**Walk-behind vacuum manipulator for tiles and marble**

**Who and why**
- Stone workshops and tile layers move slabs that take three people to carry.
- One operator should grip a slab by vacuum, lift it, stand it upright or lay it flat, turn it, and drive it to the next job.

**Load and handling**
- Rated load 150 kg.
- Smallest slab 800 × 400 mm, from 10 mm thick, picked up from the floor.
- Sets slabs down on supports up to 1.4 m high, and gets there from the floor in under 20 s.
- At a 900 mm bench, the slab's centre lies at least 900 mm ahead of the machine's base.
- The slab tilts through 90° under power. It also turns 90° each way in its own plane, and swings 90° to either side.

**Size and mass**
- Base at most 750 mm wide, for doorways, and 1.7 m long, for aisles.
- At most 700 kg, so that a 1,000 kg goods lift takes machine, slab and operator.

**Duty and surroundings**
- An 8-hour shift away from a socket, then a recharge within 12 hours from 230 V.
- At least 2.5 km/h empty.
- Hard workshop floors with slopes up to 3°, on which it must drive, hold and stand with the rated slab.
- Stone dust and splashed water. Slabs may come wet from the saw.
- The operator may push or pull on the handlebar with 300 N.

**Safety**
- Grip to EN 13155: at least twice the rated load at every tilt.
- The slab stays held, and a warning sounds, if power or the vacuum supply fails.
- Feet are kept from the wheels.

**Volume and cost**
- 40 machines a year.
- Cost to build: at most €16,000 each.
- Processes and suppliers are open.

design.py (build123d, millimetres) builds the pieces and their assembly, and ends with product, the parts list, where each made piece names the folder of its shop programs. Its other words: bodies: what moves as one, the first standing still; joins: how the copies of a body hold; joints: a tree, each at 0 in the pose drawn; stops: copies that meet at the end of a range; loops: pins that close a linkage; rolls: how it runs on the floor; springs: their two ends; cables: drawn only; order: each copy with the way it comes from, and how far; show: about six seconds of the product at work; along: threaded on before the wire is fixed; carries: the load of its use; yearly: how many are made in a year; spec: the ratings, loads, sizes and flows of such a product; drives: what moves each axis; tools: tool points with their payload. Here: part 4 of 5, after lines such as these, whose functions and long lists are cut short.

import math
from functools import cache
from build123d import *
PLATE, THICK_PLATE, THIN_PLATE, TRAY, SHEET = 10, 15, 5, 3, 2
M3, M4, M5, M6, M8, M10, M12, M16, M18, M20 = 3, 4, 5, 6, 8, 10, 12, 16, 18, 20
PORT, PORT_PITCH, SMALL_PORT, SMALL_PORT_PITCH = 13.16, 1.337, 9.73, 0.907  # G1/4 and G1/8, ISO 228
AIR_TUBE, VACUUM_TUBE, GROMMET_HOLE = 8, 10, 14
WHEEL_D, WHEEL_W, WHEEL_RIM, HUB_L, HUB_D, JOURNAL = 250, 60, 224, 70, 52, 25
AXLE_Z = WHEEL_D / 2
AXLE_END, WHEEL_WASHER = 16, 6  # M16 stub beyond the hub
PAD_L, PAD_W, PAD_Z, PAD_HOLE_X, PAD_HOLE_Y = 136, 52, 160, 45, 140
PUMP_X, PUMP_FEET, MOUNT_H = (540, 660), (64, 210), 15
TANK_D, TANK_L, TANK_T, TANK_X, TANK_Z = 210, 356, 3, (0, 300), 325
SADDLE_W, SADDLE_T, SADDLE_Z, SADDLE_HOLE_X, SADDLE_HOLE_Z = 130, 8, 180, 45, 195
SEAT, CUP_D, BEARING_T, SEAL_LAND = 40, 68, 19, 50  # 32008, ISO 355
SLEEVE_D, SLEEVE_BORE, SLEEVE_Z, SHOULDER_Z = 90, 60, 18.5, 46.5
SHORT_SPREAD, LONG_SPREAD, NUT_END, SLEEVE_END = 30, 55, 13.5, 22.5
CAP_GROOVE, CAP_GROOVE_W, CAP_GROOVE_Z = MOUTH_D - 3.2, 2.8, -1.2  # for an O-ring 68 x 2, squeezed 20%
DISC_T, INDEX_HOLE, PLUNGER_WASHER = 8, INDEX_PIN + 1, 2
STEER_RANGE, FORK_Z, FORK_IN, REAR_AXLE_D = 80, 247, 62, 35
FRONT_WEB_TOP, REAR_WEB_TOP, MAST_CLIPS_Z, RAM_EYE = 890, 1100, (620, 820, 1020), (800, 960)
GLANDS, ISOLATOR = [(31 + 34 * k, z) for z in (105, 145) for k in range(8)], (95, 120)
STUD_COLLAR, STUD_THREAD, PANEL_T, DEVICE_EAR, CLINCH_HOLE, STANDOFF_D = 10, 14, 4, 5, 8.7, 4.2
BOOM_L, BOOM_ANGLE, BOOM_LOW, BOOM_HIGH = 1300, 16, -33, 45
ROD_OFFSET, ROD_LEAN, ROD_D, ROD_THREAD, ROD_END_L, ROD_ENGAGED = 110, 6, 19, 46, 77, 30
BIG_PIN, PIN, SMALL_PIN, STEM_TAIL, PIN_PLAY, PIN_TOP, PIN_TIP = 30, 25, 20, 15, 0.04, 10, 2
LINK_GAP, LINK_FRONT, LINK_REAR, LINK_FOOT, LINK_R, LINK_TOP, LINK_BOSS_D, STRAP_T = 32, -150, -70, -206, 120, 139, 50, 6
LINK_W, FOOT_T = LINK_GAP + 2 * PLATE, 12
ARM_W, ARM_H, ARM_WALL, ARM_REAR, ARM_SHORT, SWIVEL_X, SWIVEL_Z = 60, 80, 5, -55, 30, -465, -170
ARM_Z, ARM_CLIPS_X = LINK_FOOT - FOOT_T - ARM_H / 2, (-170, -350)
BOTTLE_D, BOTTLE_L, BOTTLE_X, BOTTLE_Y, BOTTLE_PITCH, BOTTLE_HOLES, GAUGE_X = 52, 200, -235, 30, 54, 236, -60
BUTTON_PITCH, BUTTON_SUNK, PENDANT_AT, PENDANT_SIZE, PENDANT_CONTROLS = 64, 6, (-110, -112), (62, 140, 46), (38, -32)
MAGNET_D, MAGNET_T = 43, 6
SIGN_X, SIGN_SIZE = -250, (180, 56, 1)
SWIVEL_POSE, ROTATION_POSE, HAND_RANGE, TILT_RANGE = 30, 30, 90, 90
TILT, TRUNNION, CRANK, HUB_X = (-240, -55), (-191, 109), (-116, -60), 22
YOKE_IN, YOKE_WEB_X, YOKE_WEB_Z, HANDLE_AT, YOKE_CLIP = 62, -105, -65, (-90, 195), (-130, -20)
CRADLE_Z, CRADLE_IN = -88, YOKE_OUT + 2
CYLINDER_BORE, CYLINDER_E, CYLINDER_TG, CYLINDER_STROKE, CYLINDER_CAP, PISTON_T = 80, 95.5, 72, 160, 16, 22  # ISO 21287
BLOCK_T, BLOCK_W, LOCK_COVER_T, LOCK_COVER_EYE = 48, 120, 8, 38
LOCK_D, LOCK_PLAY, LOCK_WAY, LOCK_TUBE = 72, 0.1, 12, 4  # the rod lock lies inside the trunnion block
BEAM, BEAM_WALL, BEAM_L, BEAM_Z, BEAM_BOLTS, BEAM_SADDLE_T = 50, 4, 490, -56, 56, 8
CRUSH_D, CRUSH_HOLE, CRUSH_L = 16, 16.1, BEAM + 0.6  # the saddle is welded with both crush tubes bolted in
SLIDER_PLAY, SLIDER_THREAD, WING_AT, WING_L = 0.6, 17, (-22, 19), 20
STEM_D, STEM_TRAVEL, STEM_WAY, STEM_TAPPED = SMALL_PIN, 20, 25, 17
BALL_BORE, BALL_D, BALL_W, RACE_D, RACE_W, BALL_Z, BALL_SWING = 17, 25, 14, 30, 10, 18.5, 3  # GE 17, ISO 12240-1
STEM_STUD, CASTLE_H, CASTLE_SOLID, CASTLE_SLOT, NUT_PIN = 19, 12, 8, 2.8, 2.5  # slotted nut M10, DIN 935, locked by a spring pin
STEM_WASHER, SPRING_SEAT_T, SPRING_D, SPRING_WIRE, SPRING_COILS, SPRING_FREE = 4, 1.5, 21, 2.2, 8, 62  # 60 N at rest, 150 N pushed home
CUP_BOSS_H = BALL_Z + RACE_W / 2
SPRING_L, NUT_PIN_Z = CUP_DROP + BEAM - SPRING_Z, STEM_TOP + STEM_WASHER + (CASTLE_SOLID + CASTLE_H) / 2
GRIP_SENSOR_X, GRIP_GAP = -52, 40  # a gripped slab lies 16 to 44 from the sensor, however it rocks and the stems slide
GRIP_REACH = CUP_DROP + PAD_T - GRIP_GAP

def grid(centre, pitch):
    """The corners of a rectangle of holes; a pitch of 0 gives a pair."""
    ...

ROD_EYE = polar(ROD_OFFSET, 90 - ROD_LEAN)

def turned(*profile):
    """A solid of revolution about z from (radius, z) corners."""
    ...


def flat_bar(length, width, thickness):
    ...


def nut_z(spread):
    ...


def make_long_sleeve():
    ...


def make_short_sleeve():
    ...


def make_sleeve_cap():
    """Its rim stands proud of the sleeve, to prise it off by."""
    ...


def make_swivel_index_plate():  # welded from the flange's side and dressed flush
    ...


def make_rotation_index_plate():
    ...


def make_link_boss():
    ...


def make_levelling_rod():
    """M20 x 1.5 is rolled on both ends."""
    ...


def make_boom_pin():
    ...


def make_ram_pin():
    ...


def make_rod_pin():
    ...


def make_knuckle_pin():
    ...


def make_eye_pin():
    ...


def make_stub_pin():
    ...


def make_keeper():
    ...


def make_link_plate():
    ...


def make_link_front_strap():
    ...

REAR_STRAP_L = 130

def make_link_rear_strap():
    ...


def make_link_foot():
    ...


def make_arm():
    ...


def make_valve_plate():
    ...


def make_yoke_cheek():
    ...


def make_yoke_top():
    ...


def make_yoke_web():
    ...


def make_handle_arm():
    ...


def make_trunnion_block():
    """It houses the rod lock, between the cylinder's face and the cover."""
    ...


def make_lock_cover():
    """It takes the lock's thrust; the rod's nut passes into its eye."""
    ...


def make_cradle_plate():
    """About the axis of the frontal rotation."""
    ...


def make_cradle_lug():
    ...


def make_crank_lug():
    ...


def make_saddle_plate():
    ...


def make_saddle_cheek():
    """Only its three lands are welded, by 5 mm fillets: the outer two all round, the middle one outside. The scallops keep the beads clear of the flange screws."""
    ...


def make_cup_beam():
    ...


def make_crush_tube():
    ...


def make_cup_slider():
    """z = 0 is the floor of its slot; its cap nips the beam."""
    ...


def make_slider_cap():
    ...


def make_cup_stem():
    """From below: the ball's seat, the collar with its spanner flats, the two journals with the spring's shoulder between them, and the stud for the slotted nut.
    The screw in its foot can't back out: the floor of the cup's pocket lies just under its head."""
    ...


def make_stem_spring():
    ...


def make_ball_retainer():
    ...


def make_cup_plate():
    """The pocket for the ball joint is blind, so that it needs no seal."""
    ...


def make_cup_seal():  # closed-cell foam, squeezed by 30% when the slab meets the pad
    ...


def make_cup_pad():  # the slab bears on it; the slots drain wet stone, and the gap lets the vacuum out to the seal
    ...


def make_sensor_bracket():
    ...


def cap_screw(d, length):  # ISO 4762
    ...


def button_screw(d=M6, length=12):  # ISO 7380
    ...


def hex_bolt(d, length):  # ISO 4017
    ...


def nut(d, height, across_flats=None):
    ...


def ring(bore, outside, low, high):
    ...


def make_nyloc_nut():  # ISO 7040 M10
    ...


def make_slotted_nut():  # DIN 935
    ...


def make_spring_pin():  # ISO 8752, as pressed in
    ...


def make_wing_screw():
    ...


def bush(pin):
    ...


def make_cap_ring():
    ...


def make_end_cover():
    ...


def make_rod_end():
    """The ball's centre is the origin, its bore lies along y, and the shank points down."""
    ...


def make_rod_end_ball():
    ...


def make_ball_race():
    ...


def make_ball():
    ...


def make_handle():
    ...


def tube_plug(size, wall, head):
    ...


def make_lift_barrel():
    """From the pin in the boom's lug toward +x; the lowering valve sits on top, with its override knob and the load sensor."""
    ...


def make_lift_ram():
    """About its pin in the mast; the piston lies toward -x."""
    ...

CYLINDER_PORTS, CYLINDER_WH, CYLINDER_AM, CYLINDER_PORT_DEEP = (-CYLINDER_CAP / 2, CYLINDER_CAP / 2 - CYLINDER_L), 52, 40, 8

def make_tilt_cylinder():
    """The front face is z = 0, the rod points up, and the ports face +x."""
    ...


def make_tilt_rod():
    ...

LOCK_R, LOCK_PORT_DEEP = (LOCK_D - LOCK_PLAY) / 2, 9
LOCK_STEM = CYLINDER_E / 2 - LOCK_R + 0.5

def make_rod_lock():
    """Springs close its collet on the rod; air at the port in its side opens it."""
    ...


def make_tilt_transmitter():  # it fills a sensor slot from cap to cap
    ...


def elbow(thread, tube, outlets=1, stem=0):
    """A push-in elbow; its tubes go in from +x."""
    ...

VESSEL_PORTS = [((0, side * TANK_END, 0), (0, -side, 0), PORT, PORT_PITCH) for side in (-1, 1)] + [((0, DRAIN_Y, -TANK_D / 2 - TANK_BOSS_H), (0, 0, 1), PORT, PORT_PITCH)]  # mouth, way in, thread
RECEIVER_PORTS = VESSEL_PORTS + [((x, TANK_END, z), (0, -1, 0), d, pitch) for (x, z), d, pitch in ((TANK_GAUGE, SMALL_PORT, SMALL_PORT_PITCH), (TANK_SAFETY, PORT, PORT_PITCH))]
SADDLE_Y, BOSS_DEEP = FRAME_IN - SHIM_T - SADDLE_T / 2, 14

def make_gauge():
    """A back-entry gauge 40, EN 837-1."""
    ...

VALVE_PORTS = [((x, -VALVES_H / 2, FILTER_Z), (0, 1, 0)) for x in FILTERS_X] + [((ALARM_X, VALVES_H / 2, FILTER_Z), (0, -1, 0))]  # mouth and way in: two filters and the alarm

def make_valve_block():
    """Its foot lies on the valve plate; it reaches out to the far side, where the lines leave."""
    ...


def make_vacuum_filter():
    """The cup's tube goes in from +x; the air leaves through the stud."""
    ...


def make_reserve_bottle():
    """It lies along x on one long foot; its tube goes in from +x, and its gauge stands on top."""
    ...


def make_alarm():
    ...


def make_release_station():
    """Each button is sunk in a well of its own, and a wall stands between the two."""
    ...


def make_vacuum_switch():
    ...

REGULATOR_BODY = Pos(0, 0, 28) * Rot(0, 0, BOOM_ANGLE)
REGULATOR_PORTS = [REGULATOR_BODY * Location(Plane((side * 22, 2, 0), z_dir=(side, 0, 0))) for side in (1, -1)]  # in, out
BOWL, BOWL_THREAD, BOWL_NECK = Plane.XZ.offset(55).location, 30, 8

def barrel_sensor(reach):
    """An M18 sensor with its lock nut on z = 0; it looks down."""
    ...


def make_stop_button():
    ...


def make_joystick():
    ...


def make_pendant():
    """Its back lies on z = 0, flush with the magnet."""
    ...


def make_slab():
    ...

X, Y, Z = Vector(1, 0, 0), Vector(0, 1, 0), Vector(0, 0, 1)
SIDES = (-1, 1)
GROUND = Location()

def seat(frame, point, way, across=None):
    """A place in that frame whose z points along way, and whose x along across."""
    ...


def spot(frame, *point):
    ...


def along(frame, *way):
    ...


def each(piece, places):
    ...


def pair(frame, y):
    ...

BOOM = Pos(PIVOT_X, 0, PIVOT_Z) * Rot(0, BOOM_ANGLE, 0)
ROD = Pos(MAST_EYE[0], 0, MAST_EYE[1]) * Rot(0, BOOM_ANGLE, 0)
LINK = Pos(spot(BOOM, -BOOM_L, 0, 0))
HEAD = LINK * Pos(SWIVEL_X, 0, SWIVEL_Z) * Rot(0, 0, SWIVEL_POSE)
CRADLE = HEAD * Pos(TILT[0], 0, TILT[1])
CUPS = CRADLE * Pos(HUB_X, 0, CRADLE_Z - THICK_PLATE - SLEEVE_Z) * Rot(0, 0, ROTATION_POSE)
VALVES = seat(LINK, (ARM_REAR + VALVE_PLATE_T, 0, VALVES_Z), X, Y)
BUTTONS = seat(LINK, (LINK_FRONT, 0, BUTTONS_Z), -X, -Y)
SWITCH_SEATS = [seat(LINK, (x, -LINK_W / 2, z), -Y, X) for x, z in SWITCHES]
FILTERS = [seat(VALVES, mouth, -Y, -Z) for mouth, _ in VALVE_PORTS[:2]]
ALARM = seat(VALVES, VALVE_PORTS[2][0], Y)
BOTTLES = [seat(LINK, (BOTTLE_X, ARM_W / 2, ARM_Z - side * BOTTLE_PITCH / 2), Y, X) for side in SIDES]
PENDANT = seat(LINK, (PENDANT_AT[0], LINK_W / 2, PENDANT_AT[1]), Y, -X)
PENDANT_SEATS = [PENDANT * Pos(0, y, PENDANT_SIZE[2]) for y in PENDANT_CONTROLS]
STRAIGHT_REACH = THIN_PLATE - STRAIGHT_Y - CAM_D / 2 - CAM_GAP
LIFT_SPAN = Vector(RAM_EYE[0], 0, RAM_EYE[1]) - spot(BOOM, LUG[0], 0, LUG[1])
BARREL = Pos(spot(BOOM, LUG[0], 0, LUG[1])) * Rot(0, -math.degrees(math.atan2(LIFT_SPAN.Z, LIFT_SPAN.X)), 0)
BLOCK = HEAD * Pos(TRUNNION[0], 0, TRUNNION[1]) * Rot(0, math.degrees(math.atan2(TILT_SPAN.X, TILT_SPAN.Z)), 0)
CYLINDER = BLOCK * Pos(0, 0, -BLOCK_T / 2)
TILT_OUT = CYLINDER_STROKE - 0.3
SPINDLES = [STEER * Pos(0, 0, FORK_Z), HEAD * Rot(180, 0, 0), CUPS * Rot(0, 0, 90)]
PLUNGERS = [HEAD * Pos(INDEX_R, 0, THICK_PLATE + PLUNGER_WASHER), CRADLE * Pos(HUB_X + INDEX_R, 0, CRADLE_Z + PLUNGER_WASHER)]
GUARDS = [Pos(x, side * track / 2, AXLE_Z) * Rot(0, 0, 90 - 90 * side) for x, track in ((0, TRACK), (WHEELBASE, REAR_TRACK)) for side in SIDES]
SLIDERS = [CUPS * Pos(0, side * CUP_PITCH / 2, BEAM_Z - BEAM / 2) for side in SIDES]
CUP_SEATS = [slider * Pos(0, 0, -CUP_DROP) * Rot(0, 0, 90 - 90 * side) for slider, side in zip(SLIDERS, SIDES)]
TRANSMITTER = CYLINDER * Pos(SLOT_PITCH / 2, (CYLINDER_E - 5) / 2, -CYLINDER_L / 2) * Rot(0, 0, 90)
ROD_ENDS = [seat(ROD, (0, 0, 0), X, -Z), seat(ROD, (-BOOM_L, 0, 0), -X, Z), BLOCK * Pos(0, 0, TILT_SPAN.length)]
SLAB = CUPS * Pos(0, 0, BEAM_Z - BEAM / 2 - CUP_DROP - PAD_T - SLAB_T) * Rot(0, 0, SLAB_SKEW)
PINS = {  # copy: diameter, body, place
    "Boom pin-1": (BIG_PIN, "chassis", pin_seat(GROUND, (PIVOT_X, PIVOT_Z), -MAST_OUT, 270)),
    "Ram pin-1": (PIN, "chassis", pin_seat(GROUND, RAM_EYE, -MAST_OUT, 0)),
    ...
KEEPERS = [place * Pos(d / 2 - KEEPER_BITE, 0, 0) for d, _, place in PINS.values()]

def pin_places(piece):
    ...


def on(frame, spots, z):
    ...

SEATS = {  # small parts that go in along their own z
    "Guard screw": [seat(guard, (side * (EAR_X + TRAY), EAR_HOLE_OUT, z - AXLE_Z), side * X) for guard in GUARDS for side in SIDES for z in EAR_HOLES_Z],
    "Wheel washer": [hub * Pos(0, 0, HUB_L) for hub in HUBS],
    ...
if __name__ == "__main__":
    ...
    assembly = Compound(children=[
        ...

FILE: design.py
        BARREL * make_lift_barrel(),  # Lift cylinder barrel-1
        BARREL * Pos(LIFT_SPAN.length, 0, 0) * make_lift_ram(),  # Lift cylinder rod-1
        seat(ROD, (-BOOM_L / 2, 0, 0), X) * make_levelling_rod(),  # Levelling rod-1
        *each(make_rod_end(), ROD_ENDS),  # Rod end
        *each(make_rod_end_ball(), ROD_ENDS),  # Rod end ball
        *each(nut(M20, 10), SEATS["Rod nut"]),  # Rod nut
        *each(make_boom_pin(), pin_places("Boom pin")),  # Boom pin
        *each(make_ram_pin(), pin_places("Ram pin")),  # Ram pin
        *each(make_rod_pin(), pin_places("Rod pin")),  # Rod pin

        *each(make_knuckle_pin(), pin_places("Knuckle pin")),  # Knuckle pin
        *each(make_eye_pin(), pin_places("Eye pin")),  # Eye pin
        *each(make_stub_pin(), pin_places("Stub pin")),  # Stub pin
        *each(make_keeper(), KEEPERS[:3] + KEEPERS[6:]),  # Keeper
        *each(make_keeper(), KEEPERS[3:6]),  # Boom keeper
        *each(button_screw(), SEATS["Keeper screw"]),  # Keeper screw

        *each(make_link_plate(), pair(LINK, (LINK_GAP + PLATE) / 2)),  # Link plate
        LINK * make_link_front_strap(),  # Link front strap-1
        seat(LINK, (LINK_REAR, 0, LINK_FOOT + REAR_STRAP_L / 2), -X, Z) * make_link_rear_strap(),  # Link rear strap-1
        seat(LINK, (0, 0, 0), Y) * make_link_boss(),  # Link boss-1
        LINK * Pos((LINK_FRONT + LINK_REAR) / 2, 0, LINK_FOOT - FOOT_T) * make_link_foot(),  # Link foot-1
        LINK * Pos(0, 0, ARM_Z) * make_arm(),  # Arm-1
        LINK * Pos(ARM_REAR, 0, 0) * make_valve_plate(),  # Valve plate-1
        SPINDLES[1] * make_long_sleeve(),  # Swivel sleeve-1
        LINK * Pos(SWIVEL_X, 0, SWIVEL_Z - SLEEVE_Z - PLATE) * make_swivel_index_plate(),  # Swivel index plate-1
        SPINDLES[1] * Pos(0, 0, nut_z(LONG_SPREAD) + SLEEVE_END) * make_end_cover(),  # End cover-1
        *each(bush(PIN), SEATS["Knuckle bush"]),  # Knuckle bush
        VALVES * make_valve_block(),  # Valve block-1
        *each(make_vacuum_filter(), FILTERS),  # Vacuum filter
        ALARM * make_alarm(),  # Vacuum alarm-1
        *each(make_reserve_bottle(), BOTTLES),  # Reserve bottle
        *each(button_screw(M5, 10), SEATS["Bottle screw"]),  # Bottle screw
        *each(make_gauge(), SEATS["Vacuum gauge"]),  # Vacuum gauge
        *each(make_vacuum_switch(), SWITCH_SEATS),  # Vacuum switch
        BUTTONS * make_release_station(),  # Release station-1
        *each(turned((0, 0), (9.5, 0), (9.5, 3), (8, 4), (0, 4)), on(BUTTONS, grid((0, 0), (0, BUTTON_PITCH)), 24)),  # Release button
        PENDANT * make_pendant(),  # Pendant-1
        PENDANT * turned((0, 0), (MAGNET_D / 2, 0), (MAGNET_D / 2, MAGNET_T), (0, MAGNET_T)),  # Pendant magnet-1
        PENDANT_SEATS[0] * make_stop_button(),  # Pendant stop button-1
        PENDANT_SEATS[1] * make_joystick(),  # Pendant joystick-1
        seat(LINK, (SIGN_X, -ARM_W / 2, ARM_Z), -Y, X) * flat_bar(*SIGN_SIZE),  # Warning sign-1
        *each(button_screw(), SEATS["Link screw"]),  # Link screw

        HEAD * make_yoke_top(),  # Yoke top-1
        *each(make_yoke_cheek(), pair(HEAD, YOKE_IN + PLATE / 2)),  # Yoke cheek
        seat(HEAD, (YOKE_WEB_X, 0, YOKE_WEB_Z / 2), -X, Z) * make_yoke_web(),  # Yoke web-1
        *each(make_handle_arm(), [HEAD * Pos(0, 0, 15 + PLATE / 2) * Rot(turn, 0, 0) for turn in (180, 0)]),  # Handle arm
        *each(make_handle(), SEATS["Handle"]),  # Handle
        *each(bush(SMALL_PIN), SEATS["Tilt bush"]),  # Tilt bush
        BLOCK * make_trunnion_block(),  # Trunnion block-1
        CYLINDER * make_tilt_cylinder(),  # Tilt cylinder body-1
        CYLINDER * Pos(0, 0, TILT_OUT) * make_tilt_rod(),  # Tilt cylinder rod-1
        TRANSMITTER * make_tilt_transmitter(),  # Tilt transmitter-1
        BLOCK * make_rod_lock(),  # Rod lock-1
        BLOCK * Pos(0, 0, BLOCK_T / 2) * make_lock_cover(),  # Lock cover-1
        *each(elbow(SMALL_PORT, LOCK_TUBE, stem=LOCK_STEM), SEATS["Lock elbow"]),  # Lock elbow
        *each(cap_screw(M10, 70), SEATS["Cylinder screw"]),  # Cylinder screw
        *each(elbow(SMALL_PORT, AIR_TUBE), SEATS["Throttle elbow"]),  # Throttle elbow

        CRADLE * Pos(HUB_X, 0, CRADLE_Z) * make_cradle_plate(),  # Cradle plate-1
        *each(make_cradle_lug(), pair(CRADLE, CRADLE_IN + PLATE / 2)),  # Cradle lug
        *each(make_crank_lug(), pair(CRADLE, (LINK_GAP + PLATE) / 2)),  # Crank lug
        SPINDLES[2] * make_short_sleeve(),  # Rotation sleeve-1
        SPINDLES[2] * Pos(0, 0, nut_z(SHORT_SPREAD) + SLEEVE_END) * make_sleeve_cap(),  # Sleeve cap-1
        SPINDLES[2] * Pos(0, 0, nut_z(SHORT_SPREAD) + SLEEVE_END + CAP_GROOVE_Z - CAP_GROOVE_W / 2) * make_cap_ring(),  # Cap O-ring-1

        CUPS * Pos(0, 0, -DISC_T) * make_rotation_index_plate(),  # Rotation index plate-1
        CUPS * Pos(0, 0, -DISC_T - PLATE) * make_saddle_plate(),  # Saddle plate-1
        *each(make_saddle_cheek(), [CUPS * Pos(side * (CRUSH_L + BEAM_SADDLE_T) / 2, 0, 0) for side in SIDES]),  # Saddle cheek
        CUPS * Pos(0, 0, BEAM_Z) * make_cup_beam(),  # Cup beam-1
        *each(make_crush_tube(), SEATS["Crush tube"]),  # Crush tube
        *each(hex_bolt(M10, 80), SEATS["Beam bolt"]),  # Beam bolt
        *each(make_nyloc_nut(), SEATS["Beam nut"]),  # Beam nut
        *each(tube_plug(BEAM, BEAM_WALL, 5), SEATS["Beam plug"]),  # Beam plug
        *each(make_cup_slider(), SLIDERS),  # Cup slider
        *each(make_slider_cap(), [slider * Pos(0, 0, BEAM) for slider in SLIDERS]),  # Slider cap
        *each(cap_screw(M6, 20), SEATS["Slider screw"]),  # Slider screw
        *each(make_wing_screw(), SEATS["Wing screw"]),  # Wing screw
        *each(bush(STEM_D), SEATS["Stem bush"]),  # Stem bush
        *each(bush(STEM_TAIL), SEATS["Tail bush"]),  # Tail bush
        *each(make_cup_stem(), CUP_SEATS),  # Cup stem
        *each(ring(STEM_TAIL + 0.2, SPRING_D, 0, SPRING_SEAT_T), SEATS["Spring seat"]),  # Spring seat
        *each(make_stem_spring(), SEATS["Stem spring"]),  # Stem spring
        *each(ring(8.4, 21, 0, STEM_WASHER), SEATS["Stem washer"]),  # Stem washer
        *each(button_screw(M8, 16), SEATS["Stem screw"]),  # Stem screw
        *each(ring(10.5, 25, 0, STEM_WASHER), SEATS["Tail washer"]),  # Tail washer
        *each(make_slotted_nut(), SEATS["Stem nut"]),  # Stem nut
        *each(make_spring_pin(), SEATS["Spring pin"]),  # Spring pin
        *each(make_ball(), [cup * Pos(0, 0, BALL_Z) for cup in CUP_SEATS]),  # Cup ball
        *each(make_ball_race(), [cup * Pos(0, 0, BALL_Z) for cup in CUP_SEATS]),  # Cup ball race
        *each(make_ball_retainer(), [cup * Pos(0, 0, CUP_BOSS_H) for cup in CUP_SEATS]),  # Ball retainer
        *each(button_screw(M5, 16), SEATS["Retainer screw"]),  # Retainer screw
        *each(make_cup_plate(), CUP_SEATS),  # Suction cup plate
        *each(make_cup_seal(), CUP_SEATS),  # Suction cup seal
        *each(make_cup_pad(), CUP_SEATS),  # Suction cup pad
        *each(elbow(PORT, VACUUM_TUBE), SEATS["Cup elbow"]),  # Cup elbow
        CUPS * Pos(0, 0, BEAM_Z - BEAM / 2) * make_sensor_bracket(),  # Sensor bracket-1
        CUPS * Pos(GRIP_SENSOR_X, 0, BEAM_Z - BEAM / 2) * barrel_sensor(GRIP_REACH),  # Grip sensor-1
        *each(cap_screw(M4, 10), SEATS["Sensor screw"]),  # Sensor screw
        SLAB * make_slab(),  # Tile-1
    ])


# ---------------------------------------------------------------- The product

S235, S355, SHEET_STEEL, ALLOY, ALUMINIUM = "mild steel S235", "structural steel S355", "steel DC01", "alloy steel 42CrMo4", "aluminium 6061-T6"
DARK, LIGHT, PALE, WHITE, ZINC, BLACK = "#0d4fa8 paint", "#1b8fd0 paint", "#b9b4aa paint", "#e4e4e0 paint", "zinc steel", "black plastic"


def made(material, finish, *names, **words):
    return {name: {"folder": name.lower().replace(" ", "_"), "material": material, "finish": finish, **words} for name in names}


def standard(code, *names):
    return {name: {"bought": code} for name in names}


def bought(title, material, finish, grams, *threads):
    return {"bought": title, "material": material, "finish": finish, "grams": grams, "threads": list(threads)}


def thread(male, d, pitch, start, end):
    """From z to z on the piece's own axis, or from point to point."""
    start, end = ([0, 0, p] if isinstance(p, (int, float)) else list(p) for p in (start, end))
    return {"male": male, "d": d, "pitch": pitch, "from": start, "to": end}


TRANSAXLE = "transaxle gear motor 24 V 800 W, 96 N m at 68 rpm, with 35:1 reducer, differential, encoder and a spring-applied 80 N m brake on each half shaft"
DRIVE_WHEEL = "polyurethane drive wheel 250 x 60, bore 25 with keyway, cast iron, 1200 kg"
REAR_WHEEL = "polyurethane wheel 250 x 60, bore 25, ball-bearing, cast iron, 1200 kg"
BEARING = "taper roller bearing 32008, 40 x 68 x 19"
PLUNGER = "index plunger M20x1.5, pin 10, travel 10, with rest position"
LIFT_CYLINDER = "hydraulic cylinder 50/30 x 330, cross-tube eyes with 25 bushes, with check valve, proportional lowering seat valve 24 V 20 W with manual override, and pressure sensor 2 to 10 V"
TILT_CYLINDER = "compact pneumatic cylinder 80 x 160, ISO 21287, 10 bar, cushioned, extended hard-chromed rod M20x1.5, with a position transmitter 24 V, 2 to 10 V"
FILTER_REGULATOR = "filter regulator G1/4, 16 bar, set to 9 bar, with gauge and foot"
ROD_END = "female rod end M20x1.5, bore 20, extended inner ring 31"
ISOLATOR_SWITCH = "battery isolator switch 48 V 150 A, 22 mm mount"
JOYSTICK = "proportional joystick 22 mm, 24 V, two axes, 1 to 9 V with 5 V at rest, spring return, and a 2 A contact that closes only off centre"
KEY = "key switch 22 mm, 24 V 6 A"
EMERGENCY_STOP = "emergency stop switch 22 mm, 24 V 6 A, 40 mm mushroom, two break contacts"
RELEASE = "two-button release station 24 V 2 A, sunk buttons with guard, IP65"
PENDANT_UNIT = "control pendant 24 V with two-channel emergency stop, proportional joystick 1 to 9 V with a 2 A off-centre contact, and 2 m spiral cable, IP65"
BALL_JOINT = "spherical plain bearing GE 17, 17 x 30 x 14, maintenance-free"
BATTERY_CONNECTOR = "two-pole battery connector 120 A, plug and panel socket"
GAUGE_THREAD, PORT_THREAD = thread(True, SMALL_PORT, SMALL_PORT_PITCH, 0, -8), thread(True, PORT, PORT_PITCH, 0, -8)


def vessel_threads(ports):
    saddles = [((x, side * (SADDLE_Y + SADDLE_T / 2), z), (x, side * (SADDLE_Y - SADDLE_T / 2), z)) for side in SIDES for x, z in grid((0, SADDLE_HOLE_Z - TANK_Z), (2 * SADDLE_HOLE_X, 0))]
    return [thread(False, M8, 1.25, *ends) for ends in saddles] + [thread(False, d, pitch, mouth, Vector(mouth) + Vector(way) * 10) for mouth, way, d, pitch in ports]


PIECES = {
    **made(S355, DARK, "Side plate", "Cross plate", "Bulkhead", "Floor", "Deck", "Axle pad", "Guard ear", "Steering sleeve", "Stop plate", "Fork top", "Fork leg", "Fork tie", "Rear axle",
           "Mast foot", "Mast cheek", "Mast front web", "Mast rear web", "Mast boss", "Yoke top", "Yoke cheek", "Yoke web", "Handle arm",
           "Cradle plate", "Cradle lug", "Crank lug", "Rotation sleeve", "Saddle plate", "Saddle cheek"),
    **made(S235, DARK, "Front post", "Rear post", "Hoop rail", "Shelf", "Rack panel", "Socket panel", "Ballast plate", "Pump plate", "Pack bracket", "Keeper",
           "Deck weight", "Shelf weight", "Charger plate", "Tiller hub", "Tiller column", "Tiller neck", "Console plate", "Steering cam", "Hood cleat"),
    **made(SHEET_STEEL, DARK, "Hood", "Hood side"),
    **made(S355, LIGHT, "Boom near side", "Boom far side", "Boom top", "Boom bottom", "Boom boss", "Pin collar", "Nose doubler",
           "Link plate", "Link front strap", "Link rear strap", "Link boss", "Link foot", "Arm", "Valve plate", "Swivel index plate"),
    **made(S355, LIGHT, "Swivel sleeve", folder="steering_sleeve"),
    **made(S235, LIGHT, "Boom keeper", folder="keeper"),
    **made(S235, LIGHT, "Handlebar"),
    **made(S235, PALE, "Wheel guard"),
    **made(SHEET_STEEL, WHITE, "Control box", "Control box end", "Control box frame", "Control box cover"),
    **made(S235, ZINC, "Battery strap", "Mounting plate", "Sensor bracket", "Steering switch bracket", "Crush tube", "Ball retainer"),
    **made(S355, ZINC, "Rotation index plate"),
    **made("steel C45", "#55575a paint", "Levelling rod"),
    **made("stainless steel 304", "steel", "Cup stem"),
    **made("spring steel", ZINC, "Stem spring"),
    **made(ALLOY, "steel", "Steering spindle", "Swivel spindle", "Rotation spindle", "Boom pin", "Ram pin", "Rod pin", "Knuckle pin", "Eye pin", "Stub pin"),
    **made(ALUMINIUM, DARK, "Sleeve cap"),
    **made(S355, "#1c1c1e paint", "Lock cover"),
    **made(ALUMINIUM, "aluminium", "Trunnion block", "Cup beam", "Cup slider", "Slider cap", "Suction cup plate"),
    **made("foam", "black rubber", "Suction cup seal", "Control box gasket"),
    **made("rubber EPDM", "black rubber", "Suction cup pad", "Battery packer"),
    **made("PA12", "#e4e4e0 plastic", "Console"),
    **made("FR4", "green plastic", "Logic board"),

    **standard("ISO7380 M6x12", "Strap screw", "Guard screw", "Pump screw", "Hood screw", "Lid screw", "Charger screw", "Earth screw", "Cover screw", "Keeper screw", "Link screw", "Rack screw"),
    **standard("ISO7380 M5x12", "Clip screw", "Boom screw"),
    **standard("ISO7380 M5x10", "Bottle screw"),
    **standard("ISO7380 M5x16", "Retainer screw"),
    **standard("ISO7380 M8x16", "Stem screw"),
    **standard("ISO4762 M3x6", "Board screw"),
    **standard("ISO4762 M4x10", "Device screw", "Sensor screw"),
    **standard("ISO4762 M4x12", "Console screw"),
    **standard("INSERT M4x8", "Console insert"),
    **standard("ISO4762 M6x20", "Slider screw"),
    **standard("ISO4762 M8x16", "Pack screw"),
    **standard("ISO4762 M8x20", "Tank screw", "Bracket screw", "Deck screw"),
    **standard("ISO4026 M8x20", "Box stud"),
    **standard("ISO4762 M10x30", "Flange screw"),
    **standard("ISO4762 M10x70", "Cylinder screw"),
    **standard("ISO4017 M10x80", "Tiller bolt", "Beam bolt"),
    **standard("ISO4017 M12x30", "Axle bolt"),
    **standard("ISO4017 M16x45", "Mast bolt"),
    **standard("ISO4017 M12x200", "Ballast bolt"),
    **standard("ISO7089 M6", "Strap washer"),
    **standard("ISO7089 M12", "Ballast washer"),
    **standard("ISO7089 M16", "Mast washer"),
    **standard("ISO7040 M10", "Tiller nut", "Beam nut"),
    **standard("CLINCH M6", "Clinch nut", "Strap nut"),
    **standard("STANDOFF M3x16", "Standoff"),
    **standard("ORING 68x2", "Cap O-ring"),
    "Stop dowel": bought("hardened dowel pin ISO 8734, 12 x 45", "bearing steel 100Cr6", "steel", 40),
    "Tank shim": bought("shim DIN 988, 8 x 14 x 0.5", "steel", "steel", 0.4),
    "Plunger washer": bought("support washer DIN 988, 20 x 28 x 2", "steel", "steel", 5),
    "Stem washer": bought("thick washer DIN 7349, 8.4 x 21 x 4", "steel", ZINC, 9),
    "Tail washer": bought("thick washer DIN 7349, 10.5 x 25 x 4", "steel", ZINC, 13),
    "Spring seat": bought("support washer DIN 988, 15 x 21 x 1.5", "steel", "steel", 2),
    "Boom grommet": {**bought("rubber grommet for a 14 mm hole, 14 x 9, 5 mm panel", "rubber EPDM", "black rubber", 1.5), "flexible": True},
    "Earth lug": bought("toothed earth ring terminal M6", "copper", "tin", 0.9),
    "Wheel washer": bought("thick washer DIN 7349, 17 x 40 x 6", "steel", ZINC, 48),
    "Wheel lock nut": bought("all-metal thin lock nut M16", "steel", ZINC, 20, thread(False, M16, 2, 0, 8)),
    "Rod nut": bought("thin nut ISO 8675 M20x1.5", "steel", ZINC, 36, thread(False, M20, 1.5, 0, 10)),
    "Wheel key": bought("parallel key DIN 6885 A 8 x 7 x 50", "steel", "steel", 21),
    "Panel stud": bought("collar weld stud M6 x 14, collar 10 x 10", S235, "copper plated steel", 9, thread(True, M6, 1, STUD_COLLAR + 1.5, STUD_COLLAR + STUD_THREAD)),
    "Panel nut": bought("serrated flange nut M6, DIN 6923", "steel", ZINC, 3.3, thread(False, M6, 1, 0, M6)),
    "Box nut": bought("serrated flange nut M8, DIN 6923", "steel", ZINC, 7, thread(False, M8, 1.25, 0, M8)),
    "Stem nut": bought("slotted nut M10, DIN 935", "stainless steel 304", "steel", 11, thread(False, M10, 1.5, 0, CASTLE_SOLID)),
    "Spring pin": bought("slotted spring pin ISO 8752 2.5 x 16, heavy duty", "stainless steel 301", "steel", 0.4),
    "Wing screw": bought("wing screw M8 x 20, DIN 316", "steel", "blackened steel", 27, thread(True, M8, 1.25, 0, -WING_L)),
    "Post plug": bought("square tube plug 20 x 20", "HDPE", BLACK, 3),
    "Column plug": bought("square tube plug 40 x 40", "HDPE", BLACK, 10),
    "Beam plug": bought("square tube plug 50 x 50", "HDPE", BLACK, 16),
    "Handlebar plug": bought("round tube plug 28", "HDPE", BLACK, 4),
    "Line clip": bought("rubber-lined P-clip 26 x 12, DIN 3016", "steel", BLACK, 22),
    "Handle": bought("cylindrical handle 26 x 92 with M10 stud", "PA6", BLACK, 75, thread(True, M10, 1.5, 0, -PLATE)),
    "Rubber mount": bought("anti-vibration mount 20 x 15, M6 stud and M6 socket", "rubber NR", "black rubber", 16, thread(True, M6, 1, 0, -8), thread(False, M6, 1, MOUNT_H, MOUNT_H - 8)),

    "Bearing outer ring": bought(BEARING, "bearing steel 100Cr6", "steel", 100),
    "Bearing inner ring": bought(BEARING, "bearing steel 100Cr6", "steel", 180),
    "Shaft seal": bought("radial shaft seal 50 x 68 x 8, DIN 3760", "rubber NBR", "black rubber", 24),
    "Steering seal": bought("radial shaft seal 55 x 72 x 8, DIN 3760", "rubber NBR", "black rubber", 25),
    "End cover": bought("sealing end cover 72 x 6, rubber on a steel case", "rubber NBR", "black rubber", 27),
    "Spindle lock nut": bought("self-locking shaft nut KM8, M40x1.5", "steel", "steel", 85, thread(False, SEAT, 1.5, 0, 11)),
    "Boom bush": bought("flanged composite bush 30 x 34 x 26, flange 42", "phosphor bronze", "bronze", 46),
    "Knuckle bush": bought("flanged composite bush 25 x 28 x 21.5, flange 35", "phosphor bronze", "bronze", 24),
    **{name: bought("flanged composite bush 20 x 23 x 11.5, flange 30", "phosphor bronze", "bronze", 12) for name in ("Tilt bush", "Stem bush")},
    "Tail bush": bought("flanged composite bush 15 x 17 x 9, flange 23", "phosphor bronze", "bronze", 5),
    "Cup ball": bought(BALL_JOINT, "bearing steel 100Cr6", "chrome", 22),
    "Cup ball race": bought(BALL_JOINT, "bearing steel 100Cr6", "steel", 18),
    "Rod end": bought(ROD_END, "steel", ZINC, 290, thread(False, M20, 1.5, -ROD_END_L, 33 - ROD_END_L)),
    "Rod end ball": bought(ROD_END, "bearing steel 100Cr6", "steel", 90),
    "Index plunger body": bought(PLUNGER, "steel", "blackened steel", 75, thread(True, M20, 1.5, 0, -33)),
    "Index plunger pin": bought(PLUNGER, "steel", BLACK, 50),

    "Drive wheel": bought(DRIVE_WHEEL, "cast iron", "#8d8b86 paint", 5100),
    "Drive wheel tread": bought(DRIVE_WHEEL, "TPU", "#8f8a80 plastic", 700),
    "Rear wheel": bought(REAR_WHEEL, "cast iron", "#8d8b86 paint", 5100),
    "Rear wheel tread": bought(REAR_WHEEL, "TPU", "#8f8a80 plastic", 700),
    "Rear wheel bearings": bought(REAR_WHEEL, "bearing steel 100Cr6", "steel", 320),
    "Transaxle case": bought(TRANSAXLE, "aluminium A356", "#b9ae98 paint", 19500, *[thread(False, M12, 1.75, (x, y, PAD_Z - AXLE_Z), (x, y, PAD_Z - AXLE_Z - 22))
                                                                                   for x, y in grid((0, 0), (2 * PAD_HOLE_X, 2 * PAD_HOLE_Y))]),
    "Traction motor": bought(TRANSAXLE, "steel", "black paint", 7500),
    "Half shaft": bought(TRANSAXLE, ALLOY, "steel", 1200, thread(True, M16, 2, HUB_L - 1, HUB_L + AXLE_END)),

    "Power pack": bought("hydraulic power pack with motor 24 V 800 W, speed controller, pump 2.5 L/min, relief valve set to 68 bar and 2 L tank", "steel", "#2c2e31 paint", 11000),
    "Lift cylinder barrel": bought(LIFT_CYLINDER, "steel", "black paint", 6800),
    "Lift cylinder rod": bought(LIFT_CYLINDER, "steel", "chrome", 4200),
    "Tilt cylinder body": bought(TILT_CYLINDER, "aluminium 6063-T6", "#dcdcda paint", 2050, *[thread(False, M10, 1.5, (x, y, 0), (x, y, -16)) for x, y in grid((0, 0), (CYLINDER_TG, CYLINDER_TG))],
                                 *[thread(False, SMALL_PORT, SMALL_PORT_PITCH, (CYLINDER_E / 2, 0, z), (CYLINDER_E / 2 - CYLINDER_PORT_DEEP, 0, z)) for z in CYLINDER_PORTS]),
    "Tilt cylinder rod": bought(TILT_CYLINDER, "stainless steel 304", "chrome", 1000, thread(True, M20, 1.5, CYLINDER_WH, CYLINDER_WH + CYLINDER_AM)),
    "Tilt transmitter": bought(TILT_CYLINDER, "PA6", BLACK, 25),
    "Rod lock": bought("rod lock cartridge 72 x 48 for a 20 rod, spring-applied brake that holds 6 kN both ways, released by 5 to 10 bar at G1/8", "steel", "blackened steel", 1100,
                       thread(False, SMALL_PORT, SMALL_PORT_PITCH, (-LOCK_R, 0, 0), (LOCK_PORT_DEEP - LOCK_R, 0, 0))),
    "Lock elbow": bought("long-stem push-in elbow G1/8, tube 4", "brass CW617N", BLACK, 25, thread(True, SMALL_PORT, SMALL_PORT_PITCH, -LOCK_STEM, -LOCK_STEM - 7)),
    "Throttle elbow": bought("dual throttle elbow G1/8, one needle for the way in and one for the way out, tube 8", "brass CW617N", BLACK, 35, thread(True, SMALL_PORT, SMALL_PORT_PITCH, 0, -7)),
    "Cup elbow": bought("push-in elbow G1/4, tube 10", "brass CW617N", BLACK, 30, thread(True, PORT, PORT_PITCH, 0, -7)),
    "Tank elbow": bought("double push-in elbow G1/4, tube 10", "brass CW617N", BLACK, 45, thread(True, PORT, PORT_PITCH, 0, -7)),
    "Receiver elbow": bought("double push-in elbow G1/4, tube 8, 16 bar", "brass CW617N", "nickel", 45, thread(True, PORT, PORT_PITCH, 0, -7)),
    "Regulator fitting": bought("straight push-in fitting G1/4, tube 8, 16 bar", "brass CW617N", "nickel", 16, thread(True, PORT, PORT_PITCH, 0, -7)),
    "Air receiver": bought("air receiver 14 L, 14 bar, 210 x 452, P265GH, certified to EN 286-1, with saddles", "steel", DARK, 8900, *vessel_threads(RECEIVER_PORTS)),
    "Vacuum reservoir": bought("vacuum reservoir 14 L, 210 x 452, coated inside, with saddles", "steel", DARK, 8800, *vessel_threads(VESSEL_PORTS)),
    "Drain cock": bought("drain cock G1/4, 16 bar", "brass CW617N", "brass", 35, PORT_THREAD),
    "Safety valve": bought("safety valve G1/4, sealed at 13.5 bar", "brass CW617N", "brass", 55, PORT_THREAD),
    "Air gauge": bought("air gauge 40, 0 to 16 bar, with a G1/8 stud at the back", "brass CW617N", "black paint", 70, GAUGE_THREAD),
    "Vacuum gauge": bought("vacuum gauge 40, -1 to 0 bar, with a G1/8 stud at the back", "brass CW617N", "black paint", 70, GAUGE_THREAD),
    "Reserve bottle": bought("vacuum reservoir 0.35 L, 52 x 200, with feet, tube 6", ALUMINIUM, "aluminium", 190,
                             thread(False, SMALL_PORT, SMALL_PORT_PITCH, *[(GAUGE_X, 0, BOTTLE_Y + BOTTLE_D / 2 + z) for z in (4, -4)])),
    "Tank plug": bought("screw plug G1/4, DIN 908", "steel", ZINC, 14, thread(True, PORT, PORT_PITCH, 0, -8)),
    "Dump valve": bought("ball valve G1/4 with lever, 40 bar", "brass CW617N", "nickel", 130, thread(True, PORT, PORT_PITCH, 0, -9)),
    "Vacuum pump": bought("two-stage diaphragm vacuum pump 24 V 120 W, 40 L/min, -0.95 bar, with check valve", "aluminium A380", "#55575a paint", 4800),
    "Compressor": bought("oil-free compressor 24 V 350 W, 12 bar, with check valve, safety valve and pressure switch (on at 10 bar)", "aluminium A380", "#55575a paint", 7800),
    "Filter regulator": bought(FILTER_REGULATOR, "aluminium A380", WHITE, 385, *[thread(False, PORT, PORT_PITCH, port.position, spot(port, 0, 0, -10)) for port in REGULATOR_PORTS],
                               thread(False, BOWL_THREAD, 1.5, *[spot(REGULATOR_BODY * BOWL, 0, 0, z) for z in (0, -BOWL_NECK - 2)])),
    "Regulator dial": bought(FILTER_REGULATOR, "PC", BLACK, 1),
    "Regulator bowl": bought(FILTER_REGULATOR, "PA6", BLACK, 64, thread(True, BOWL_THREAD, 1.5, 0, -BOWL_NECK)),
    "Valve block": bought("valve manifold 24 V 12 W: two proportional pressure valves 0 to 9 bar, closed without power, and a 3/2 valve for the rod lock, open to exhaust without power; "
                          "for each of two vacuum circuits a check valve, a reserve port and a bistable 3/2 valve",
                          ALUMINIUM, "black paint", 2200, *[thread(False, PORT, PORT_PITCH, mouth, Vector(mouth) + Vector(way) * 10) for mouth, way in VALVE_PORTS]),
    "Vacuum filter": bought("vacuum filter and water trap with float, inlet for tube 10, outlet G1/4", "PC", "#7a2a1c plastic", 140, PORT_THREAD),
    "Vacuum alarm": bought("vacuum alarm 24 V 2 W: sounder 100 dB and flashing beacon, with its own vacuum switch and standby battery, G1/4", "PC", "#d07818 plastic", 190, PORT_THREAD),
    "Vacuum switch": bought("digital vacuum switch 24 V with display and alarm output", "PBT-GF30", "#e4e4e0 plastic", 110),

    "Battery": bought("sealed lead-acid battery 12 V 125 Ah, 330 x 171 x 214", "ABS", BLACK, 34000),
    "Battery terminal": bought("battery terminal clamp with insulating cover", "PP", BLACK, 70),
    "Battery fuse": bought("battery terminal clamp with 125 A fuse and insulating cover", "PP", BLACK, 110),
    "Battery socket": bought(BATTERY_CONNECTOR, "PC V0", "#55575a plastic", 110),
    "Battery plug": bought(BATTERY_CONNECTOR, "PC V0", "#55575a plastic", 100),
    "Charger": bought("on-board battery charger 230 V to 24 V 13.5 A, with fused IEC C14 inlet, earth terminal and drive interlock", "aluminium 6063-T6", "#3a3c40 paint", 1300),
    "Traction controller": bought("motor controller 24 V 90 A with brake output, a throttle input with wire-break check, and inputs for enable, inhibit, speed limit and emergency reverse", "aluminium A380", "#3a3c40 paint", 450),
    "Contactor": bought("main contactor 24 V 100 A, two poles", "PBT-GF30 V0", BLACK, 380),
    "Main fuse": bought("covered fuse block: 100 A strip fuse; 20 A, 10 A and 5 A blade fuses", "PBT-GF30 V0", BLACK, 90),
    "Safety relay": bought("emergency stop safety relay 24 V, two channels", "PC V0", "#e0c020 plastic", 190),
    "Pump relay": bought("power relay 24 V 30 A with fuse", "PBT-GF30 V0", BLACK, 45),
    "Slope switch": bought("two-axis slope switch 24 V for an upright wall, opens at 3 degrees", "PBT-GF30", BLACK, 45),
    "Isolator knob": bought(ISOLATOR_SWITCH, "PA6", "#c0281e plastic", 40, thread(True, 22, 1.5, 0, -13)),
    "Isolator switch": bought(ISOLATOR_SWITCH, "PBT-GF30 V0", BLACK, 160, thread(False, 22, 1.5, 0, -12)),
    "Cable gland": bought("cable gland M20x1.5 for cables 6 to 12", "PA6", BLACK, 12, thread(True, M20, 1.5, 0, -9)),
    "Gland nut": bought("gland lock nut M20x1.5", "PA6", BLACK, 3, thread(False, M20, 1.5, 0, 6)),
    "Joystick": bought(JOYSTICK, "PA6", BLACK, 45, thread(True, 22, 1.5, 0, -13)),
    "Key switch": bought(KEY, "zinc", "chrome", 60, thread(True, 22, 1.5, 0, -13)),
    "Emergency stop button": bought(EMERGENCY_STOP, "PA6", "#c0281e plastic", 45, thread(True, 22, 1.5, 0, -13)),
    **{name: bought(unit, "PBT-GF30 V0", BLACK, 35, thread(False, 22, 1.5, 0, -12))
       for name, unit in (("Joystick contacts", JOYSTICK), ("Key switch contacts", KEY), ("Emergency stop contacts", EMERGENCY_STOP))},
    "Boom inclinometer": bought("inclinometer 24 V, 2 to 10 V, IP67", "PBT-GF30", BLACK, 70),
    "Grip sensor": bought("photoelectric proximity sensor M18, 24 V, with background suppression, set to 50", "brass CW617N", "nickel", 80, thread(True, M18, 1, 0, -GRIP_REACH)),
    "Steering sensor": bought("inductive distance sensor M18, 24 V, range 10, output 2 to 10 V", "brass CW617N", "nickel", 70, thread(True, M18, 1, 0, -STRAIGHT_REACH)),
    "Belly switch": bought("emergency reverse bar switch 24 V 2 A, IP65", "PA6", "#c0281e plastic", 110),
    "Pendant": bought(PENDANT_UNIT, "PA6", BLACK, 380),
    "Pendant magnet": bought("neodymium pot magnet 43 x 6, 85 N", "steel", "nickel", 60),
    "Pendant stop button": bought(PENDANT_UNIT, "PA6", "#c0281e plastic", 45),
    "Pendant joystick": bought(PENDANT_UNIT, "PA6", BLACK, 45),
    "Release station": bought(RELEASE, "PC", BLACK, 90),
    "Release button": bought(RELEASE, "PA6", BLACK, 10),
    "Warning sign": bought("self-adhesive warning sign 180 x 56: do not stand or reach under the slab", "PC", "#e0c020 plastic", 12),
    "Tile": {**bought("porcelain tile 1240 x 620 x 10", "ceramic", "#b8ad9f paint", 18000), "prop": True},
}


def of(name, *numbers):
    """The copies of a piece with these numbers; with none, all that SEATS has."""
    return [f"{name}-{n}" for n in numbers or range(1, len(SEATS[name]) + 1)]


def first(*names):
    return [f"{name}-1" for name in names]


def both(*names):
    return [copy for name in names for copy in of(name, 1, 2)]


def listed(vector):
    return [round(value, 6) for value in vector]


KEEPER_NAMES = of("Keeper", 1, 2, 3) + of("Boom keeper", 1, 2, 3) + of("Keeper", 4, 5, 6, 7, 8)
KEPT = {pin: (keeper, of("Keeper screw", 2 * k + 1, 2 * k + 2)) for k, (pin, keeper) in enumerate(zip(PINS, KEEPER_NAMES))}


def pins_of(body):
    return [copy for pin, (keeper, screws) in KEPT.items() if PINS[pin][1] == body for copy in (pin, keeper, *screws)]


def turning(k):
    """What turns with the spindle of bearing set k."""
    return of("Bearing inner ring", 2 * k - 1, 2 * k) + of("Spindle lock nut", k) + of("Flange screw", *range(6 * k - 5, 6 * k + 1))


def housed(k):
    """What stays with the sleeve of bearing set k."""
    return of("Bearing outer ring", 2 * k - 1, 2 * k) + of("Shaft seal", k)


def drive_wheel(k):
    return [f"{name}-{k}" for name in ("Half shaft", "Wheel key", "Drive wheel", "Drive wheel tread", "Wheel washer", "Wheel lock nut")]


def stem_parts(k):
    return [f"{name}-{k}" for name in ("Cup stem", "Spring seat", "Cup ball", "Stem washer", "Stem screw", "Tail washer", "Stem nut", "Spring pin")]


def cup_parts(k):
    return [f"{name}-{k}" for name in ("Suction cup plate", "Suction cup seal", "Suction cup pad", "Cup elbow", "Cup ball race", "Ball retainer")] + of("Retainer screw", *range(3 * k - 2, 3 * k + 1))


CONSOLE_GLAND = len(GLANDS) + 1
BODIES = {
    "chassis": both("Side plate"),
    "near drive wheel": drive_wheel(1),
    "far drive wheel": drive_wheel(2),
    "tiller": first("Steering spindle", "Stop dowel", "Fork top", "Rear axle", "Tiller hub", "Steering cam", "Tiller column", "Column plug", "Tiller neck", "Handlebar", "Tiller bolt", "Tiller nut",
                    "Console plate", "Console", "Key switch", "Key switch contacts", "Emergency stop button", "Emergency stop contacts")
    + both("Fork leg", "Fork tie", "Handlebar plug", "Joystick", "Joystick contacts", "Rear wheel bearings") + turning(1) + of("Cable gland", CONSOLE_GLAND) + of("Console insert") + of("Console screw")
    + of("Wheel washer", 3, 4) + of("Wheel lock nut", 3, 4) + of("Wheel guard", 3, 4) + of("Guard screw", *range(9, 17)),
    "near rear wheel": ["Rear wheel-1", "Rear wheel tread-1"],
    "far rear wheel": ["Rear wheel-2", "Rear wheel tread-2"],
    "boom": first("Boom near side", "Boom far side", "Boom top", "Boom bottom", "Boom boss", "Filter regulator", "Regulator dial", "Regulator bowl", "Boom inclinometer")
    + both("Pin collar", "Nose doubler", "Regulator fitting", "Boom grommet") + of("Boom bush") + of("Boom screw") + pins_of("boom"),
    "lift barrel": ["Lift cylinder barrel-1"],
    "lift ram": ["Lift cylinder rod-1"],
    "levelling rod": ["Levelling rod-1"] + both("Rod end", "Rod nut"),
    "link": first("Link front strap", "Link rear strap", "Link boss", "Link foot", "Arm", "Valve plate", "Swivel sleeve", "Swivel index plate", "End cover", "Valve block", "Vacuum alarm", "Release station")
    + first("Pendant", "Pendant magnet", "Pendant stop button", "Pendant joystick", "Warning sign") + both("Vacuum filter", "Reserve bottle", "Vacuum gauge") + of("Bottle screw")
    + both("Link plate", "Knuckle bush", "Vacuum switch", "Release button") + of("Link screw") + of("Line clip", 4, 5) + of("Clip screw", 4, 5) + ["Rod end ball-2"] + housed(2) + pins_of("link"),
    "yoke": first("Swivel spindle", "Yoke top", "Yoke web", "Index plunger body", "Plunger washer") + both("Yoke cheek", "Handle arm", "Handle", "Tilt bush") + ["Stop dowel-2", "Line clip-6", "Clip screw-6"] + turning(2) + pins_of("yoke"),
    "swivel plunger": ["Index plunger pin-1"],
    "tilt barrel": first("Trunnion block", "Tilt cylinder body", "Tilt transmitter", "Rod lock", "Lock cover", "Lock elbow") + both("Throttle elbow") + of("Tilt bush", 3, 4) + of("Cylinder screw"),
    "tilt rod": ["Tilt cylinder rod-1", "Rod end-3", "Rod nut-3"],
    "cradle": first("Cradle plate", "Rotation sleeve", "Sleeve cap", "Cap O-ring") + both("Cradle lug", "Crank lug") + ["Stop dowel-3", "Index plunger body-2", "Plunger washer-2", "Rod end ball-3"] + housed(3) + pins_of("cradle"),
    "rotation plunger": ["Index plunger pin-2"],
    "cup frame": first("Rotation spindle", "Rotation index plate", "Saddle plate", "Cup beam", "Sensor bracket", "Grip sensor", "Tile") + turning(3) + of("Slider screw")  # vacuum holds the tile
    + both("Saddle cheek", "Crush tube", "Beam bolt", "Beam nut", "Beam plug", "Cup slider", "Slider cap", "Wing screw", "Stem bush", "Tail bush", "Stem spring", "Sensor screw"),
    "near stem": stem_parts(1),
    "far stem": stem_parts(2),
    "near cup": cup_parts(1),
    "far cup": cup_parts(2),
}


def joined(how, copy, *others):
    return [[copy, other, how] for other in others]


def paired(how, these, those):
    return [[a, b, how] for a, b in zip(these, those)]

RACK_POSTS = both("Front post", "Rear post")
TERMINALS = [f"{name}-{k}" for k in (1, 2) for name in ("Battery terminal", "Battery fuse")]
SLEEVES = first("Steering sleeve", "Swivel sleeve", "Rotation sleeve")
SPINDLE_NAMES = first("Steering spindle", "Swivel spindle", "Rotation spindle")
JOINS = [
    *[join for k in (1, 2) for join in (
        *joined("weld", f"Side plate-{k}", *both("Cross plate"), *first("Bulkhead", "Deck weight", "Floor", "Deck"), f"Axle pad-{k}", *of("Guard ear", 2 * k - 1, 2 * k)),
        *joined("weld", f"Rear post-{k}", "Hoop rail-1"),
        *joined("weld", f"Control box end-{k}", "Control box-1", "Control box frame-1"),
        *paired("press", [f"Cup slider-{k}", f"Slider cap-{k}"], [f"Stem bush-{k}", f"Tail bush-{k}"]),
        *joined("weld", f"Hood side-{k}", *of("Hood cleat", *range(3 * k - 2, 3 * k + 1))),
        *joined("weld", f"Fork leg-{k}", "Fork top-1", "Rear axle-1", *both("Fork tie")),
        *joined("weld", f"Mast cheek-{k}", *first("Mast foot", "Mast front web", "Mast rear web"), f"Mast boss-{k}"),
        *joined("weld", f"Link plate-{k}", *first("Link front strap", "Link rear strap", "Link boss", "Link foot")),
        *joined("weld", f"Yoke cheek-{k}", "Yoke top-1", "Yoke web-1", f"Handle arm-{k}"),
        *joined("weld", "Cradle plate-1", f"Cradle lug-{k}", f"Crank lug-{k}"),
        *joined("weld", "Saddle plate-1", f"Saddle cheek-{k}"),
        *joined("glue", f"Suction cup plate-{k}", f"Suction cup seal-{k}", f"Suction cup pad-{k}"),
        *joined("press", f"Cup stem-{k}", f"Spring pin-{k}"),
        *joined("weld", f"Shelf-{k}", f"Shelf weight-{k}"),
        *joined("glue", f"Battery strap-{k}", *of("Battery packer", *range(4 * k - 3, 4 * k + 1))),
        *joined("press", f"Battery strap-{k}", *of("Strap nut", 2 * k - 1, 2 * k)),
        *joined("clamp", f"Battery-{k}", *TERMINALS[2 * k - 2:2 * k]),
    )],
    *joined("weld", "Charger plate-1", "Front post-2", "Rear post-2"),
    *joined("weld", "Rear post-1", "Rack panel-1"),
    *joined("weld", "Front post-2", *both("Socket panel")),
    *joined("weld", "Control box-1", "Control box frame-1", *of("Panel stud")),
    *joined("glue", "Control box frame-1", "Control box gasket-1"),
    *joined("press", "Filter regulator-1", "Regulator dial-1"),
    *joined("glue", "Pendant-1", "Pendant magnet-1"),
    *joined("glue", "Arm-1", "Warning sign-1"),
    *joined("magnet", "Link plate-2", "Pendant magnet-1"),
    *paired("press", both("Battery socket"), both("Battery plug")),  # a push fit, kept by the contacts' springs
    *joined("weld", "Floor-1", "Cross plate-2", "Bulkhead-1"),
    *joined("weld", "Deck-1", "Bulkhead-1", "Deck weight-1", "Steering sleeve-1", *RACK_POSTS),
    *joined("weld", "Stop plate-1", "Steering sleeve-1"),
    *[join for shelf in of("Shelf", 1, 2, 3) for join in joined("weld", shelf, *RACK_POSTS)],
    *joined("weld", "Steering cam-1", "Tiller hub-1", "Tiller column-1"),
    *joined("weld", "Tiller column-1", "Tiller neck-1"),
    *joined("weld", "Tiller neck-1", "Handlebar-1", "Console plate-1"),
    *joined("weld", "Mast foot-1", "Mast front web-1", "Mast rear web-1"),
    *joined("weld", "Boom near side-1", *first("Boom top", "Boom bottom", "Boom boss"), *first("Pin collar", "Nose doubler")),
    *joined("weld", "Boom far side-1", *first("Boom top", "Boom bottom", "Boom boss"), "Pin collar-2", "Nose doubler-2"),
    *joined("weld", "Link foot-1", "Link front strap-1", "Link rear strap-1", "Arm-1"),
    *joined("weld", "Arm-1", "Valve plate-1", "Swivel sleeve-1"),
    *joined("weld", "Swivel index plate-1", "Swivel sleeve-1"),
    *joined("weld", "Yoke web-1", "Yoke top-1"),
    *joined("weld", "Cradle plate-1", "Rotation sleeve-1"),
    *[join for k in (1, 2, 3) for join in (*joined("press", SLEEVES[k - 1], *housed(k)), *joined("press", SPINDLE_NAMES[k - 1], *of("Bearing inner ring", 2 * k - 1, 2 * k)))],
    *paired("press", SLEEVES, first("Steering seal", "End cover", "Cap O-ring")),  # the O-ring's squeeze holds the cap
    *paired("press", first("Fork top", "Yoke top", "Cradle plate"), of("Stop dowel")),
    *joined("press", "Boom boss-1", *of("Boom bush")),
    *joined("press", "Link boss-1", *of("Knuckle bush")),
    *paired("press", both("Yoke cheek") + 2 * ["Trunnion block-1"], of("Tilt bush")),
    *paired("press", RACK_POSTS + ["Tiller column-1"], of("Post plug") + ["Column plug-1"]),
    *joined("press", "Handlebar-1", *of("Handlebar plug")),
    *joined("press", "Cup beam-1", *of("Beam plug")),
    *joined("press", "Console-1", *of("Console insert")),
    *joined("press", "Control box frame-1", *of("Clinch nut")),
    *joined("press", "Mounting plate-1", *of("Standoff")),
]


def joint(kind, name, base, moves, place, way, span=None, **words):
    """A joint at that place, about or along its direction way."""
    return {"name": name, "type": kind, "on": base, "moves": moves, "at": listed(place.position), "axis": listed(along(place, *way)), **({"range": span} if span else {}), **words}


def pin_loop(bodies, place):
    return {"between": bodies, "at": listed(place.position), "axis": listed(along(place, *Y))}


SWIVEL_SPAN, ROTATION_SPAN = ([-HAND_RANGE - pose, HAND_RANGE - pose] for pose in (SWIVEL_POSE, ROTATION_POSE))
PLUNGER_PULL, CUP_SIDES, HOSE_TURN = 10, ("near", "far"), 30  # its hose keeps a cup from turning further
CUP_SPANS = {"tilt": [-BALL_SWING, BALL_SWING], "lean": [-BALL_SWING, BALL_SWING], "turn": [-HOSE_TURN, HOSE_TURN]}
# The ends of both cylinders are the stops of lift and tilt; the springs inside the plungers push their pins home.
JOINTS = [
    joint("hinge", "near drive", "chassis", "near drive wheel", GUARDS[0], -Y),
    joint("hinge", "far drive", "chassis", "far drive wheel", GUARDS[1], Y),
    joint("hinge", "steering", "chassis", "tiller", SPINDLES[0], Z, [-STEER_RANGE, STEER_RANGE], holds_by="hand"),
    joint("hinge", "near rear wheel", "tiller", "near rear wheel", GUARDS[2], -Y),
    joint("hinge", "far rear wheel", "tiller", "far rear wheel", GUARDS[3], Y),
    joint("hinge", "lift", "chassis", "boom", BOOM, Y, [BOOM_LOW - BOOM_ANGLE, BOOM_HIGH - BOOM_ANGLE]),
    joint("hinge", "knuckle", "boom", "link", LINK, Y),
    joint("hinge", "levelling rod", "chassis", "levelling rod", ROD, Y),
    joint("hinge", "lift barrel", "boom", "lift barrel", BARREL, Y),
    joint("slide", "lift ram", "lift barrel", "lift ram", BARREL * Pos(LIFT_SPAN.length, 0, 0), X),
    joint("hinge", "swivel", "link", "yoke", HEAD, Z, SWIVEL_SPAN, after={"swivel plunger": PLUNGER_PULL}, holds_by=["Index plunger pin-1", "Swivel index plate-1"]),
    joint("slide", "swivel plunger", "yoke", "swivel plunger", PLUNGERS[0], Z, [0, PLUNGER_PULL]),
    joint("hinge", "tilt", "yoke", "cradle", CRADLE, Y, [0, TILT_RANGE]),
    joint("hinge", "tilt barrel", "yoke", "tilt barrel", BLOCK, Y),
    joint("slide", "tilt rod", "tilt barrel", "tilt rod", BLOCK, Z),
    joint("hinge", "rotation", "cradle", "cup frame", CUPS, Z, ROTATION_SPAN, after={"rotation plunger": PLUNGER_PULL}, holds_by=["Index plunger pin-2", "Rotation index plate-1"]),
    joint("slide", "rotation plunger", "cradle", "rotation plunger", PLUNGERS[1], Z, [0, PLUNGER_PULL]),
    *[joint("slide", f"{side} stem", "cup frame", f"{side} stem", cup, Z, [0, STEM_TRAVEL]) for side, cup in zip(CUP_SIDES, CUP_SEATS)],
    *[joint("ball", f"{side} cup", f"{side} stem", f"{side} cup", cup * Pos(0, 0, BALL_Z), Z, CUP_SPANS, after={f"{side} stem": STEM_TRAVEL}, holds_by="load")
      for side, cup in zip(CUP_SIDES, CUP_SEATS)],  # each cup settles on the slab
]
LOOPS = [
    pin_loop(["levelling rod", "link"], LINK * Pos(ROD_EYE[0], 0, ROD_EYE[1])),
    pin_loop(["lift ram", "chassis"], Pos(RAM_EYE[0], 0, RAM_EYE[1])),
    pin_loop(["tilt rod", "cradle"], CRADLE * Pos(CRANK[0], 0, CRANK[1])),
]
STOPS = [{"joint": name, "at": end, "between": between} for name, span, between in (
    ("steering", [-STEER_RANGE, STEER_RANGE], ["Stop dowel-1", "Stop plate-1"]),
    ("swivel", SWIVEL_SPAN, ["Stop dowel-2", "Swivel index plate-1"]),
    ("rotation", ROTATION_SPAN, ["Stop dowel-3", "Rotation index plate-1"]),
    ("swivel plunger", [0, PLUNGER_PULL], ["Index plunger pin-1", "Index plunger body-1"]),
    ("rotation plunger", [0, PLUNGER_PULL], ["Index plunger pin-2", "Index plunger body-2"])) for end in span]
STOPS += [{"joint": f"{side} stem", "at": end, "between": between} for k, side in enumerate(CUP_SIDES, 1)
          for end, between in ((0, [f"Tail washer-{k}", f"Tail bush-{k}"]), (STEM_TRAVEL, [f"Cup stem-{k}", f"Stem bush-{k}"]))]
SPRINGS = [{"copy": copy, "from": [f"{side} stem", listed(place.position)], "to": ["cup frame", listed(spot(place, 0, 0, SPRING_L))]}
           for copy, side, place in zip(of("Stem spring"), CUP_SIDES, SEATS["Stem spring"])]


# ---- Order of assembly

def put(copies, way=None, travel=100, frame=GROUND):
    step = {"put": [copies] if isinstance(copies, str) else copies}
    return step if way is None else {**step, "from": listed(along(frame, *way).normalized()), "travel": travel}
